We build diesel engines of four to six litres for trucks. We need a flywheel housing that joins engine to gearbox, carries the starter and takes the rear engine mounts.
Positions are in mm from the crank axis, x right and y up, seen from the engine looking back.

1. Volume: 5,000 a year for five years. Price aim: €180 each, machined, tooling included.
2. Mass: 14 kg at most.
3. Block: eight M12 flange bolts (22 mm bearing face, 80 N m) at (±136, 0), (±148, −73), (−111.5, 89), (123, 89), (−72.5, 175), (92.5, 164.5). Ring dowels, 18 mm, stand 8 mm proud at (±136, 0).
4. Behind the block face stand:
   - the seal carrier: 12 mm proud, 256 wide at y −85, narrowing to 98 at y 88. Its 162 mm spigot has a rubber ring 27 mm back;
   - a 52 mm camshaft plug, 6 mm proud, at (87.5, 108.5);
   - the oil pan, below y −100: 27 mm back at x ±50 to ±95, 18 mm between x ±30.
5. Gearbox: SAE J617 No. 2 flange, M10 bolts, 120 mm behind the block face. Bores concentric and faces parallel within 0.2 mm. It weighs 150 kg, centred 400 mm behind the flange, with 3 g shocks.
6. Ring gear: 173 teeth, module 2.54, starting 51 mm back. The flywheel is fitted after the housing.
7. Starter: SAE J542 type 1, left, 7 mm below the crank axis; 13 teeth on a 14-tooth blank. Nose 80 mm across and 85 long; its 20 mm end bearing reaches 93. Stall side force: 5,000 N.
8. Mount brackets: four M12 bolts a side, faces at x ±264, y 82.5 and 146, 23 and 86.5 mm back. Load 8,000 N vertical on either, 60 mm outboard.
9. Service from the engine side: a 50 mm tool must reach coupling bolts at 187 mm radius. Our 10-tooth barring pinion, in a 31 mm bore, must turn the ring gear.
10. Road spray, −30 to 100 °C. Water must drain. No paint upkeep.
11. We have a foundry, machine shop, press shop and welding, and suppliers for forgings, pressure castings, heat treatment and coatings.

## Design

**What the neighbours leave me**

Almost every face is fixed by something it touches. My freedom is in what joins those faces, and in keeping that under 14 kg.

I start with the ring gear. Its tip diameter is (173 + 2) × 2.54 = 444.5 mm. The No. 2 pilot bore is 447.69 to 447.82 mm, and I aim at 447.75. The flywheel therefore passes in from the rear with 1.6 mm to spare all round, and the housing can go on the block first.

There are three main loads:

- **Gearbox.** At 3 g it pulls down with 150 × 9.81 × 3 = 4,400 N. Taken 520 mm behind the block face, that is 2,300 N m.
- **Mount.** It gives 8,000 N at 264 + 60 = 324 mm from the crank axis, or 2,600 N m of twist.
- **Starter.** At stall it pushes sideways on its register with 5,000 N.

**One shell, and what it is made of**

I want one piece from block to gearbox. A separate starter bracket or mount carrier would add joints, and each joint would add error between gears that must mesh.

With 8 mm walls the shell comes to 12 kg in aluminium. The same shape in grey iron is 12 × 7.2 / 2.68 = 32 kg. To reach 14 kg its walls would have to shrink to about 3.5 mm, which is too thin to pour reliably over half a metre. Welded steel has the same mass problem, and it would need a welded-in boss for nearly every thread. Aluminium also needs no paint against spray.

The block bolts decide the temper. At 80 N m an M12 bolt pulls about 80 / (0.2 × 0.012) = 33 kN. Its 22 mm bearing face round a 13.5 mm hole has 237 mm², so the seat carries 140 MPa. Untreated A356 would yield under that. In T6 it yields at about 185 MPa, so I take A356-T6 and accept an outside heat treatment.

**Why a sand core in a steel die**

The flywheel space is wider than its own mouth. The inner wall lies at about 235 mm radius and the pilot at 224 mm, so a solid steel core could not be drawn out. The starter pocket is a second undercut. Pressure die casting would crush a sand core, and its trapped gas would blister in the T6 treatment.

Sand moulds would work, but each casting needs a new one, and they want more machining stock. At 25,000 pieces over five years, even a €100,000 steel die adds only €4 each. The price aim therefore points to gravity die casting round a sand core.

The die asks for 1.5° of draft on the walls, rounded roots and 2.5 mm of stock on machined faces. The starter pad and the barring boss overhang the bell, so side blocks form them. Their undersides rise 2.5° outward to let those blocks go.

**Getting past the oil pan and seal carrier**

A flat front wall deep enough for the oil pan would lie 31 mm behind the block face everywhere, and every bolt boss would stand 31 mm tall. I keep the wall 11 mm back and dip it behind the seal carrier and the pan. For the pan, two channels lie 31 mm back, with a middle strip at 22 mm. That leaves 4 mm over the pan in both places.

Only a narrow land touches the block. It is an arch round the seal carrier, a frame above it and a ring round the camshaft plug, so little area needs milling. The arch floor is 20 mm back and the plug recess 10 mm. The 162 mm crank bore runs in a collar from 22 to 33 mm back, with a 2 mm chamfer that leads the rubber ring in.

Six of the block bolts clamp 26 mm of metal, and the top two clamp 17.5 mm. All eight seats are spot-faced with a 33 mm cutter, which reaches them through the pilot opening. The dowel seats are 18.01 mm and 10 mm deep, so the 8 mm dowels do not bottom.

**Three openings round one gear**

The starter's centre distance is (173 + 13 + 1) × 2.54 / 2 = 237.5 mm, and I add 0.5 mm of clearance. The register is 88.96 mm, about 16 mm long.

An open cut-out for the nose would let spray on to the pinion. The core is there anyway, so I make a closed pocket that opens only towards the gear. It is 90 mm deep, with a round dish to 96 mm for the end bearing. The pocket ends on the gearbox flange and cannot go much deeper. The longest nose in the starter standard, 110.7 mm, will not fit. I accept that for this starter.

A plain window edge would hold a puddle about 2 mm deep in the pocket. The core therefore forms a round groove about 5 mm deep through the lower edge, 42 mm behind the block face, and the water runs into the bell. The starter pad leaves 27 mm of metal under the groove. If a strip of it only 20 mm wide took the whole stall force, 34 mm from the middle of the register, it would see 5,000 × 34 / (20 × 27² / 6) = 70 MPa, 0.4 of yield.

The barring pinion sits (173 + 10) × 2.54 / 2 + 0.5 = 232.9 mm from the crank. Its tip diameter is 30.5 mm, so it passes through its own 31 mm bearing bore. The bore runs 68 mm deep, past the front of the gear. I put it upper right, away from the starter.

One port cannot serve both jobs, because the coupling bolts lie inside the gear. The access port is a separate 57 mm bore at 186.5 mm radius, just outside the right-hand dowel boss. Two M8 screws will hold its cover, which is not in the model yet.

**Mounts**

Each bracket gets four tapered bosses in two rows, with a web joining the two bosses of a row. The bell wall behind them is thickened to about 15 mm. The bracket's overhang gives 8,000 × 60 = 480 N m. Across rows 63.5 mm apart, that is 3.8 kN on each bolt.

The upper bosses stand farthest out, about 67 mm from the wall, and are about 41 mm across at the root. With a quarter of the load each sees 2,000 × 67 / 6,970 = 19 MPa in bending, before the fillets raise it. If a poor fit put the whole vertical force on one boss, with the other bolts still holding the bracket square, that would be 77 MPa. I estimate about 120 MPa in the fillet where the upper right boss meets the barring boss. A356-T6 endures only about 90 MPa of fully reversed stress, so this fillet stays open: its life under repeated pulls has to be worked out, and its 5 mm radius enlarged if that falls short.

**Threads and drain**

There are 26 tapped holes. The M10 and M12 load threads are two diameters deep in the casting, so I spend nothing on inserts.

Without a drain, water would stand 11 mm deep before it ran over the pilot. An M12 × 1.5 hole in a boss at the bottom lets it out. It stays open on the road; the thread takes a bought plug for washing.

**Machining and fitting**

After T6, a vertical lathe cuts the flange face, pilot and crank bore in one clamping, because those must agree. The block side follows, located from the turned faces: land, ports, dowel seats and threads. The last clamping, on the block face, does the flange holes, spot faces, mounts and drain.

On the engine, the housing goes on to the dowels and over the oiled seal ring, and the eight bolts are tightened crosswise. Run-out is checked from the crankshaft. Then come the flywheel, starter, brackets and gearbox. The coupling bolts go in through the access port, and last come its cover and the barring-port plug, which also has still to be drawn.

**Check against the brief**

1. Volume and price: not costed. The steel die, the narrow milled land and the plain threads serve the price; the outside heat treatment works against it. Metal, core, treatment and machining must be priced against the €180 before the die is ordered.
2. Mass: met, 12 kg.
3. Block joint: met on bolt pattern and dowels. The seats carry 140 of 185 MPa at assembly, but at 100 °C the aluminium outgrows the bolts and raises that. The hot preload has to be calculated; if the seats would yield, they need hardened washers wider than 22 mm. Friction at 0.15 gives 8 × 33 × 0.15 = 40 kN. Twist, mount force and gearbox together ask for 2,600 / 0.136 + 8,000 + 4,400 N = 31.5 kN, even if every bolt sat at the smallest radius. Should the joint slip, the worse dowel bears 15,800 / (18 × 8) = 110 MPa, below yield. The gearbox's 2,300 N m pulls with 2,300 / (2 × 0.25) = 4.6 kN at each top bolt, far below its 33 kN preload.
4. Carrier, plug and pan: met, with at least 2 mm of clearance; the tightest place is the edge of the seal carrier.
5. Gearbox: the flange and the 120 mm depth are met. The 0.2 mm limits are to be measured on first castings. At 3 g I estimate a peak of 130 MPa at the root of the low left bolt boss, 0.7 of yield. That counts one shock without the mount load. A fatigue sum must take in both, and may ask for more than the 3.5 mm root radius. Either way, that spot is to be tested.
6. Ring gear: met, 1.6 mm radial clearance through the pilot.
7. Starter: the fit is met, with nearly 4 mm at the edge of the nose and 1.5 mm at the edge of its bearing. The stall force puts only 5,000 / (89 × 16) = 3.5 MPa on the register; the pad and the wall behind it are to be tested.
8. Mounts: the positions are met. Strength is open until the life of the fillet at the upper right boss is worked out; it is then to be tested, including the one-boss case.
9. Service: met, a 57 mm port and a 31 mm bore.
10. Environment: drainage is met. The bell drains to a film of about 1 mm, and the starter pocket, through its groove, to about 0.5 mm. Ageing at 160 °C leaves margin over 100 °C. Bare metal beside steel bolts in salt spray is to be tested.
11. Shop: met. The foundry and machine shop do everything but the heat treatment.

design.py (build123d, millimetres) builds the pieces and their assembly, and ends with product, the parts list, where each made piece names the folder of its shop programs. Its other words: bodies: what moves as one, the first standing still; order: each copy with the way it comes from, and how far; stands: false if it is held, hung or bolted down; mounted: what a wall, door or bench holds; part_of: the larger machine; yearly: how many are made in a year; spec: the ratings, loads, sizes and flows of such a product.

FILE: design.py
"""Flywheel housing of a diesel engine: one gravity die casting of A356-T6, lying on its transmission flange."""
from functools import cache
from math import copysign, cos, radians, sin, tan

from build123d import *


# Casting
wall = 8
stock, taper, pin_taper = 2.5, 1.5, 2.5  # machining stock; draft on walls and in the cast bores
crown, foot, rib_foot, corner = 2.5, 3.5, 2.5, 4  # radii at the tops, roots and corners of bosses and ribs
far, core_print = 320, 24  # beyond the casting; how far the sand core reaches into the die

# Heights above the flange face
height, rib_z, deck_z, recess_z, channel_z = 120, 115, 109, 100, 89
rim_z, parting_z = 24, 12

# Transmission flange, SAE J617 No. 2, with the M10 threads of a metric engine
pilot_d, pilot_chamfer, flange_d = 447.75, 1.5, 489  # the pilot is in the middle of 447.69 +0.13/0
flange_circle, flange_bolts, flange_start = 466.72, 12, 15
flange_thread = (10, 1.5, 20)  # diameter, pitch, depth
bump_r, bump_z = 9, 28  # inner bosses behind the threads

# Bell and front wall
rim_r, lug_r, bell_r, bell_taper = 252, 251.5, 244, 5
shoulder_r, lug_shoulder_r, lug_w, bottom_lug_l = 10, 14, 23, 40
brow_y, brow_angle, brow_r = 200, 30, 20  # the front wall falls away at the top
channel = [(32, 98), (40, channel_z), (102, channel_z), (140, deck_z)]  # x, z: clears the oil pan
channel_plan = [(122, -42), (131, -70), (160, -76), (160, -far)]
step_x, step_y, step_taper, collar_r = 135, -53, 20, 89
crank_d, crank_chamfer, collar_z = 162, 2, 87

# Block face
arch = [(52, 91), (104.5, 15), (133.5, -90)]  # clears the rear seal carrier
arch_z, arch_r = 106, 6.5
dowels, low_bolts = [(-136, 0), (136, 0)], [(-148, -73), (148, -73)]
mid_bolts, top_bolts = [(-111.5, 89), (123, 89)], [(-72.5, 175), (92.5, 164.5)]
bolt_d, bolt_boss_r, dowel_boss_r, inner_boss_r = 13.5, 13.5, 15, 15
dowel_d, dowel_depth, edge_break = 18.01, 10, 0.5  # seats for ring dowels, in the middle of 18 H7
seat_d, seat_z, top_seat_z = 33, 94, 102.5  # spot faces for M12 flange bolts, EN 1665
cam_plug, cam_plug_d, cam_ring_r = (87.5, 108.5), 59, 35.5
arch_land = [(58, 100), (76, 76), (115, 15), (122, -15), (133, -61), (148, -61), (148, -86), (124, -76), (116, -47)]
frame = [(-65, 90), (-65, 175), (-72, 187), (92, 176), (95.5, 160), (95.5, 90)]
frame_window = [(-51, 80), (-51, 174.5), (89.5, 165), (89.5, 120), (53, 108), (53, 80)]
left_arm = [(-111.5, 75.5), (-111.5, 102.5), (-60, 102.5), (-60, 55), (-84, 55), (-84, 75.5)]
right_arm = [(70, 71), (123, 75.5), (123, 100), (70, 100)]

# Ribs: the paired ones, the single ones, and those inside
cross_rib = [(0, 70), (far, 70), (far, 96), (0, 96)]
top_rib = [(51, 172), (74, 172), (74, far), (51, far)]
low_rib = [(147, -75), (161, -75), (161, -145), (216, -200), (200, -216), (147, -163)]
mount_pad = [(77, 93), (93, 77), (149, 133), (177, 133), (200, 90), (far, 96), (200, 216)]  # the diagonal rib, and the thick wall under the mounts
starter_lug = [(-224, 25), (-216, 80), (-far, 80), (-far, -80), (-218, -80), (-224, -40)]  # the thick wall under the starter
barring_pad = [(160, 135), (171, 120), (173, 90), (210, 90), (210, 135)]  # a ledge takes the barring boss's blend
starter_ribs = [[(-200, -10), (-200, 10), (-130, 10), (-130, -10)], [(-far, -87), (-far, -75), (-147, -75), (-147, -87)]]
brace_rib = [(132, 10), (139, 2), (199, 45), (far, 45), (far, 75), (201, 75), (201, 57)]
ejectors, ejector_depth = [((-155, 86), 6.5), ((-193, 87), 5), ((-174, -81), 3)], 0.5  # the marks that they leave on the ribs: place and radius
inner_pads = [[(-58, 166), (-260, 150), (-260, 260), (-58, 260)], [(78, 150), (260, 143), (260, 260), (47, 260)]]
inner_rib, inner_step, inner_foot = [(51, 196), (74, 196), (74, 260), (51, 260)], 3, 2

# The flywheel's ring gear, which places the starter and the barring port
ring_teeth, module, pitch_clearance = 173, 2.54, 0.5

# Starter pad, SAE J542 type 1
starter_teeth, starter_shift, starter_angle = 13, 0.5, 181.7  # a 13-tooth pinion, cut on a 14-tooth blank
starter_d, register_depth = 88.96, 16  # the register is in the middle of 88.90 to 89.02
starter_bolt_r, starter_angles = 63.5, (95.5, 185.5, 275.5)
starter_thread = (10, 1.5, 20)
starter_pad_r, starter_ear_r, starter_pad_z = 60.5, 14.5, 60
starter_ears = [(-258, 40), (-255, 72), (-213, 76), (-220, 45), (-214, -60), (-209, -86), (-247, -83), (-254, -55)]
nose_r, nose_z, nose_under_z = 46, 30, 18  # the pocket ends on the flange: it takes short noses, not the standard's longest of 110.7
dish_r, dish_z = 36, 24  # a spherical dish clears the nose's bearing
groove, groove_r = (-227, -40, 78), 17  # a round groove through the window's lower edge drains the pocket into the bell
longest_nose, longest_bearing = 85, 93  # beyond the starter's flange

# Access port to the coupling bolts, with two screws for its cover
access, access_d, access_ring_r, access_z = (184, -30.5), 57, 35.5, 82
access_bolt_r, access_angles = 36.5, (72, 269)
access_thread = (8, 1.25, 16)
access_pad = [(140, -13), (146, 2), (160, -5), (185, 3), (189, 16), (204, 14), (214, -15), (226, -17), (223, -46),
               (far, -52), (far, -80), (178, -75), (167, -64), (155, -72), (150, -60), (170, -58), (160, -13)]
access_inside = [(176, -5), (192, 20), (240, 20), (240, -78), (176, -78)]

# Barring port: the bearing of a pinion tool that turns the ring gear
barring_teeth, barring_angle, barring_d, barring_boss_r, barring_tip = 10, 29.6, 31, 22, (172, 137)
barring_z, barring_inner_z, barring_foot = 52, 88, 6  # the bore runs past the ring gear, which starts 51 under the block face
barring_cap_z = 105  # the bore is cast blind, so that a riser can stand on its boss

# Engine mounts and drain
mount_x, mount_zs, mount_r = 264, (33.5, 97), 16
mount_rows = [(82.5, 195, 2, 24), (146, 156, 4, 16)]  # y, the x at which the row starts, its taper, the web's thickness at its edge
mount_crests = (-1.5, 0.5)  # slopes of the lower boss's underside and of the upper boss's top
web_foot, mount_foot = 10, 5  # radii from web to boss, and from both to the bell
mount_thread = (12, 1.75, 24)
drain_y, drain_z, drain_boss_r, drain_seat_d = -247, 46, 22, 28
drain_thread = (12, 1.5, 18)  # the tap runs through the boss, which is 13 thick, for a DIN 908 plug


def polar(r, angle, at=(0, 0)):
    return at[0] + r * cos(radians(angle)), at[1] + r * sin(radians(angle))


starter = polar((ring_teeth + starter_teeth + 2 * starter_shift) * module / 2 + pitch_clearance, starter_angle)
barring = polar((ring_teeth + barring_teeth) * module / 2 + pitch_clearance, barring_angle)
flange_holes = [polar(flange_circle / 2, flange_start + k * 360 / flange_bolts) for k in range(flange_bolts)]
starter_holes = [polar(starter_bolt_r, a, starter) for a in starter_angles]
access_holes = [polar(access_bolt_r, a, access) for a in access_angles]
boss_bolts = dowels + low_bolts + mid_bolts
ports = [(starter, starter_d, height - register_depth - 1), (access, access_d, access_z - 1), (barring, barring_d, barring_z)]  # place, bore, z of its end
cast_top = height + stock
STANDING = (Align.CENTER, Align.CENTER, Align.MIN)


def mirrored(points):
    return [*points, *[(-x, y) for x, y in reversed(points)]]


def disc(at, r):
    return Pos(*at) * Face(Wire.make_circle(r))


def level(shape, z):
    return shape.edges().filter_by(Plane.XY).filter_by_position(Axis.Z, z - 0.01, z + 0.01)


def above_base(edges):
    return edges.filter_by(lambda e: e.center().Z > 1)


def shoulder(part):
    return [e for f in part.faces().filter_by(GeomType.CONE) for e in f.edges() if e.bounding_box().min.Z > rim_z]


def drafted(sketch, tip, root, radius=0, angle=taper):
    """The sketch at height tip, its edge rounded there, widening toward height root."""
    with BuildPart() as part:
        extrude(Pos(0, 0, tip) * sketch, abs(root - tip), dir=(0, 0, root - tip))
        draft([f for f in part.faces() if abs(f.normal_at().Z) < 0.01], Plane.XY.offset(tip), angle if tip > root else -angle)
        if radius:
            fillet(level(part, tip), radius)
    return part.part


def flared(sketch, tip, root, angle=taper):
    """A boss with a filleted root, on a thin sole that sinks into the wall."""
    box = sketch.bounding_box()
    with BuildPart() as part:
        add(drafted(sketch, tip, root, crown, angle))
        with Locations((box.center().X, box.center().Y, root + (1 if root > tip else -1))):
            Cylinder(box.diagonal / 2 + 2 * foot, 2)
        fillet(level(part, root).sort_by(SortBy.LENGTH)[:-1], foot)
    return part.part


def drum(r, top):
    """A tapered drum whose top falls away at the brow."""
    slope = tan(radians(bell_taper))
    with BuildPart() as part:
        with BuildSketch(Plane.XZ):
            Polygon((0, 0), (-r - rim_z * slope, 0), (-r + (top - rim_z) * slope, top), (0, top), align=None)
        revolve(axis=Axis.Z)
        with BuildSketch(Plane.YZ) as brow:
            Polygon((0, top), (brow_y, top), (far, top - (far - brow_y) * tan(radians(brow_angle))), (far, far), (0, far), align=None)
            fillet(brow.vertices().filter_by(lambda v: abs(v.X - brow_y) < 1), brow_r)
        extrude(amount=far, both=True, mode=Mode.SUBTRACT)
    return part.part


def bell(inset):
    """The bell and its front wall with the two channels: the outer skin, or the inner one at inset."""
    with BuildPart() as channels:
        with BuildSketch(Plane.XZ) as section:
            Polygon(mirrored([*channel, (far, deck_z), (far, far)]), align=None)
            if inset:
                offset(amount=inset, kind=Kind.INTERSECTION)
            fillet(section.vertices().filter_by(lambda v: abs(v.X) < bell_r), shoulder_r + 1)
        extrude(amount=far)
        with BuildSketch():
            Polygon(mirrored(channel_plan), align=None)
        extrude(amount=far, mode=Mode.INTERSECT)
    with BuildPart() as part:
        add(drum(bell_r - inset, deck_z - inset))
        add(channels.part, mode=Mode.SUBTRACT)
        fillet(shoulder(part), shoulder_r - inset / 2)
    return part.part


def channel_head(inset):
    """The step and the collar at which the channels end."""
    with BuildSketch() as head:
        Polygon(mirrored([(step_x, step_y + inset), (step_x, 0)]), align=None)
        Circle(collar_r - inset / 2)
        fillet(head.vertices(), 8)
    return flared(head.sketch, recess_z - inset, channel_z - inset, step_taper)


def raised(sketch, top):
    """Ribs and lands up to height top; those that pass the shoulder run down the bell as lugs."""
    with BuildPart() as limit:
        add(drum(lug_r, top))
        fillet(shoulder(limit), lug_shoulder_r)
    with BuildPart() as part:
        add([drafted(face, top + 1, 0) for face in sketch.faces()])
        add(limit.part, mode=Mode.INTERSECT)
        fillet(above_base(part.edges()), crown)
    return part.part


def arch_outline(grow=0):
    with BuildSketch() as sketch:
        Polygon(mirrored(arch), align=None)
        fillet(sketch.vertices(), arch_r)
        if grow:
            offset(amount=grow)
    return sketch.sketch


def block_land():
    with BuildSketch() as land:
        Polygon(mirrored(arch_land), align=None)
        Polygon(frame, align=None)
        Polygon(frame_window, align=None, mode=Mode.SUBTRACT)
        for points in (left_arm, right_arm, access_pad):
            Polygon(points, align=None)
        Rectangle(2 * dowels[1][0], 2 * dowel_boss_r)
        with Locations(dowels):
            Circle(dowel_boss_r)
        with Locations(low_bolts + mid_bolts + top_bolts):
            Circle(bolt_boss_r)
        add([disc(cam_plug, cam_ring_r), disc(access, access_ring_r)])
        fillet(land.vertices(), corner)
    return raised(land.sketch, cast_top)


def ribs():
    """The ribs, with the barring boss and the engine mounts blended into their pads."""
    with BuildSketch() as plan:
        for points in (cross_rib, top_rib, low_rib, mount_pad):
            Polygon(points, align=None)
        mirror(about=Plane.YZ)
        for points in (*starter_ribs, starter_lug, brace_rib, barring_pad):
            Polygon(points, align=None)
        fillet(plan.vertices(), corner)
    rows = [mount_row(*row) for row in mount_rows]
    with BuildPart() as part:
        add(raised(plan.sketch, rib_z))
        add(barring_boss())
        fillet(part.edges(Select.NEW), barring_foot)
        for row in rows + [row.mirror(Plane.YZ) for row in rows]:
            add(row)
            fillet(part.edges(Select.NEW), mount_foot)
    return part.part


def bottom_lugs():
    with BuildSketch() as lugs:
        with PolarLocations(lug_r, 2, 270 - flange_start, 2 * flange_start, endpoint=True):
            RectangleRounded(2 * bottom_lug_l, lug_w, corner)
    return raised(lugs.sketch, channel_z - 0.5)


def drain_boss():
    with BuildPart() as part:
        with BuildSketch(Plane.XZ.offset(bell_r - 2 * wall)) as face:
            Polygon(mirrored([(drain_boss_r + 2, 0), (drain_boss_r, drain_z + drain_boss_r)]), align=None)
            fillet(face.vertices().group_by(Axis.Y)[-1], drain_boss_r - 2)
        extrude(amount=far)
        add(drum(lug_r, deck_z), mode=Mode.INTERSECT)
        fillet(above_base(part.faces().filter_by(GeomType.CONE).edges()), crown)
    return part.part


def side_boss(sketch, at, tip, root, radius, angle=taper):
    """A boss that overhangs the bell. Its underside passes through at, and rises outward for the side block's draft."""
    with BuildPart() as part:
        add(drafted(sketch, tip, root, angle=angle))
        split(bisect_by=Plane(at, z_dir=(-copysign(tan(radians(pin_taper)), at[0]), 0, 1)))
        fillet(part.faces().sort_by(Axis.Z)[0].edges(), radius)
    return part.part


def starter_pad():
    with BuildSketch() as pad:
        add([disc(starter, starter_pad_r), disc(starter_holes[1], starter_ear_r)])
        Polygon(starter_ears, align=None)
        fillet(pad.vertices(), 7)
    return side_boss(pad.sketch, (*starter, starter_pad_z), cast_top, starter_pad_z - wall, foot)


def barring_boss():
    with BuildSketch() as drop:
        add(disc(barring, barring_boss_r))
        Polygon(barring_tip, (barring[0], barring_tip[1]), (barring[0] - 12, barring[1]), align=None)
        fillet(drop.vertices().sort_by(Axis.X)[1], barring_foot + 1)
        fillet(drop.vertices().sort_by(Axis.X)[0], crown)
    return side_boss(drop.sketch, (*barring, barring_z - wall), cast_top, barring_z - 2 * wall, corner)


def mount_row(y, root_x, angle, web_t):
    """Two tapered mounting bosses that lean away from each other, and the web between them."""
    length, past, slope = mount_x - root_x, 2 * web_foot, tan(radians(angle))
    with BuildPart() as row:
        for z, crest in zip(mount_zs, mount_crests):
            with Locations(Pos(mount_x, y, z) * Rot(0, 90 + crest - copysign(angle, crest), 0) * Pos(0, 0, -length)):
                Cone(mount_r + length * slope, mount_r - past * slope, length + past, align=STANDING)
        with BuildSketch(Plane.XY.offset(mount_zs[0])) as web:
            with Locations((root_x, y)):
                Trapezoid(web_t + 2 * length * tan(radians(taper)), length - stock, 90 - taper, rotation=-90, align=(Align.CENTER, Align.MIN))
            fillet(web.vertices(), corner)
        extrude(amount=mount_zs[1] - mount_zs[0])
        Cylinder(bell_r - 2 * wall, height, align=STANDING, mode=Mode.SUBTRACT)
        fillet(row.faces().filter_by(Plane.YZ).edges().filter_by(Axis.Z, reverse=True), web_foot)
        split(bisect_by=Plane.YZ.offset(mount_x + stock), keep=Keep.BOTTOM)
    return row.part


@cache
def outside():
    """The outer shape as cast, still solid."""
    with BuildPart() as part:
        add(bell(0))
        nose = side_boss(disc(starter, nose_r + wall), (*starter, nose_under_z), nose_under_z - corner, deck_z, 12)
        for feature, radius in ((block_land(), foot), (starter_pad(), foot), (nose, 3), (bottom_lugs(), rib_foot), (drain_boss(), rib_foot), (ribs(), rib_foot)):
            add(feature)
            fillet(above_base(part.edges(Select.NEW)), radius)
        add(channel_head(0))
        split(bisect_by=Plane.XY.offset(parting_z))
        with BuildSketch(Plane.XZ) as rim:
            Polygon((0, -stock), (flange_d / 2 - stock, -stock), (flange_d / 2, 0), (rim_r, parting_z), (rim_r - 1, rim_z - 2),
                    (bell_r - 0.5, rim_z), (bell_r - 2, rim_z + 10), (0, rim_z + 10), align=None)
            fillet(rim.vertices().filter_by(lambda v: abs(v.Y - rim_z) < 1), 5)
        revolve(axis=Axis.Z)
        recesses = [drafted(plan, z, cast_top + 1, foot) for plan, z in ((arch_outline(-stock), recess_z), (disc(cam_plug, cam_plug_d / 2), deck_z + 1))]
        bores = [drafted(disc(at, d / 2 - stock - 2), z, cast_top + 1, angle=pin_taper) for at, d, z in ports if at != barring]
        marks = [drafted(disc(at, r - ejector_depth), rib_z - ejector_depth, rib_z + 1, angle=45) for at, r in ejectors]
        add(recesses + bores + marks, mode=Mode.SUBTRACT)
    return part.part


def lining(sketch, z):
    """Pads or ribs under the front wall, which reach down to height z and follow the brow."""
    with BuildPart() as part:
        add([drafted(face, height / 3, height) for face in sketch.faces()])
        add(drum(2 * far, z), mode=Mode.SUBTRACT)
        fillet(part.edges(Select.NEW), crown)
    return part.part


@cache
def room():
    """The flywheel space and the starter's pocket: the shape of the sand core."""
    ceiling, throat_r = deck_z - wall, pilot_d / 2 - stock
    bosses = [arch_outline(wall), disc(starter, starter_pad_r - 3), *[disc(at, inner_boss_r) for at in boss_bolts]]
    with BuildSketch() as port:
        add(disc(access, access_ring_r + 1))
        Polygon(access_inside, align=None)
        fillet(port.vertices(), 5)
    with BuildSketch() as pads:
        for points in inner_pads:
            Polygon(points, align=None)
        fillet(pads.vertices(), corner)
    with BuildSketch() as brow_ribs:
        Polygon(inner_rib, align=None)
        fillet(brow_ribs.vertices(), corner)
        mirror(about=Plane.YZ)
    with BuildPart() as pocket:
        add(drafted(disc(starter, nose_r - 1), nose_z, height - register_depth, wall))
        fillet(level(pocket, height - register_depth), corner)
        with Locations((*starter, dish_z + dish_r)):
            Sphere(dish_r)
        with Locations(groove):
            Sphere(groove_r)
    with BuildPart() as part:
        add(bell(wall))
        with BuildSketch(Plane.XZ):
            Polygon((throat_r - 5, 0), (far, 0), (far, rim_z + 8), (throat_r + 20, rim_z + 8), (throat_r - 5, rim_z - 7), align=None)
        revolve(axis=Axis.Z, mode=Mode.SUBTRACT)
        fillet(above_base(part.edges(Select.NEW)), 6)
        for plan, step, radius in ((pads, inner_step, rib_foot), (brow_ribs, 2 * inner_step, inner_foot)):
            add(lining(plan.sketch, ceiling - step), mode=Mode.SUBTRACT)
            fillet(part.edges(Select.NEW), radius)
        add([flared(face, recess_z - wall, ceiling) for face in bosses], mode=Mode.SUBTRACT)
        add(channel_head(wall))
        add(flared(port.sketch, access_z, ceiling), mode=Mode.SUBTRACT)
        fillet(part.edges(Select.NEW).filter_by(lambda e: e.center().X > throat_r and e.center().Z < ceiling - 1), rib_foot)
        add([flared(disc(barring, barring_boss_r), barring_inner_z, ceiling), drafted(disc((0, 0), collar_r - 2), collar_z, recess_z - wall + 1, crown, 50)], mode=Mode.SUBTRACT)
        add([drafted(disc(at, bump_r - 0.5), bump_z + bump_r, rim_z - 4, bump_r - 2) for at in flange_holes], mode=Mode.SUBTRACT)
        fillet(part.edges(Select.NEW), inner_foot)
        add(drafted(disc(barring, barring_d / 2 - stock - 0.5), barring_cap_z, barring_z + stock, corner))
        add([pocket.part, drafted(disc((0, 0), throat_r - 1), -stock - core_print, rim_z),
             drafted(disc((0, 0), crank_d / 2 - stock - 1), recess_z + core_print, channel_z - 2 * wall, crown)])
    return part.part


def tap_drill(thread):
    """Diameter and depth of the hole under a thread."""
    d, pitch, depth = thread
    return round(d - pitch, 1), depth + 3 * pitch


def tapped(thread):
    """A tapped hole below z = 0, with its countersink and the drill's point."""
    (d, _, depth), (core_d, bottom) = thread, tap_drill(thread)
    r, core_r = d / 2, core_d / 2
    with BuildPart() as hole:
        with BuildSketch(Plane.XZ):
            Polygon((0, 0), (r + edge_break, 0), (r, -edge_break), (r, -depth), (core_r, -depth), (core_r, -bottom), (0, -bottom - core_r * tan(radians(20))), align=None)
        revolve(axis=Axis.Z)
    return hole.part


def make_housing():
    top = Plane.XY.offset(height)
    sides = [Plane((s * mount_x, y, z), z_dir=(s, 0, 0)) for s in (-1, 1) for y, *_ in mount_rows for z in mount_zs]
    drain = Plane((0, drain_y, drain_z), z_dir=(0, -1, 0))
    with BuildPart() as housing:
        add(outside())
        add(room(), mode=Mode.SUBTRACT)
        # Flange face, pilot and crank bore
        with BuildSketch(Plane.XZ):
            pilot_r, crank_r = pilot_d / 2, crank_d / 2
            Polygon((0, -far), (far, -far), (far, 0), (pilot_r + pilot_chamfer, 0), (pilot_r, pilot_chamfer), (pilot_r, rim_z + 2), (crank_r, rim_z + 2),
                    (crank_r, recess_z - crank_chamfer), (crank_r + crank_chamfer + 1, recess_z + 1), (0, recess_z + 1), align=None)
        revolve(axis=Axis.Z, mode=Mode.SUBTRACT)
        # Block face, and the wall of the arch
        with Locations(top):
            Box(2 * far, 2 * far, height, align=STANDING, mode=Mode.SUBTRACT)
        extrude(Pos(0, 0, arch_z) * arch_outline(), height, dir=(0, 0, 1), mode=Mode.SUBTRACT)
        # Ports, bolt holes, dowel seats and spot faces
        for at, d, z in ports:
            with Locations(top * Pos(*at)):
                Hole(d / 2, height - z)
        for places, d, depth in ((boss_bolts + top_bolts, bolt_d, height - seat_z + wall / 2), (dowels, dowel_d, dowel_depth)):
            with Locations(top), Locations(places):
                CounterSinkHole(d / 2, d / 2 + edge_break, depth, 90)
        with Locations([(*at, seat_z - wall) for at in boss_bolts] + [(*at, top_seat_z - wall) for at in top_bolts]):
            Cylinder(seat_d / 2, wall, align=STANDING, mode=Mode.SUBTRACT)
        # Mount faces and drain seat
        with Locations(sides):
            Cylinder(mount_r + wall, 2 * stock, align=STANDING, mode=Mode.SUBTRACT)
        with Locations(drain):
            Cylinder(drain_seat_d / 2, wall, align=STANDING, mode=Mode.SUBTRACT)
        # Threads
        threads = [(starter_thread, [top * Pos(*at) for at in starter_holes]), (access_thread, [top * Pos(*at) for at in access_holes]),
                   (flange_thread, [Pos(*at) * Rot(180, 0, 0) for at in flange_holes]), (mount_thread, sides), (drain_thread, [drain])]
        add([place * tapped(thread) for thread, places in threads for place in places], mode=Mode.SUBTRACT)
    return housing.part


if __name__ == "__main__":
    housing = make_housing()
    assembly = Compound(children=[
        Location((0, 0, 0)) * housing,  # Housing-1
    ])

product = {
    "name": "Flywheel housing",
    "yearly": 5000,
    "part_of": "diesel engine",
    "pieces": {"Housing": {"folder": "housing", "material": "aluminium A356", "finish": "aluminium"}},  # heat treated to T6
    "bodies": {"frame": ["Housing-1"]},
    "order": [{"put": ["Housing-1"]}],
    "stands": False,
    "mounted": ["Housing-1"],  # on the engine block, by eight M12 bolts and two ring dowels that belong to the engine
    "spec": {
        "size": [582, 2 * rim_r, height],
        "grams": 12000,
        "starter": f"SAE J542 type 1, {starter_teeth} teeth, nose {longest_nose} long at most, and {longest_bearing} at its bearing",
        "mates": [["Housing-1", face] for face in (f"PCD {flange_circle}", "M10", "M12", "M8", "M12x1.5")],
        # On the engine +y is up. A mount's 8000 N in first gear spreads over four bosses and here acts on one
        "loads": [{"on": "Housing-1", "newtons": 8000, "way": [0, 1, 0], "at": [mount_x, mount_rows[1][0], mount_zs[1]]},
                  {"on": "Housing-1", "newtons": 4400, "way": [0, -1, 0], "at": [0, 0, -400]},  # a 150 kg gearbox at 3 g, overhanging the flange
                  {"on": "Housing-1", "newtons": 5000, "way": [0, 1, 0], "at": [starter[0], starter[1] + starter_d / 2, height - 3]}],  # a stalled starter
    },
}
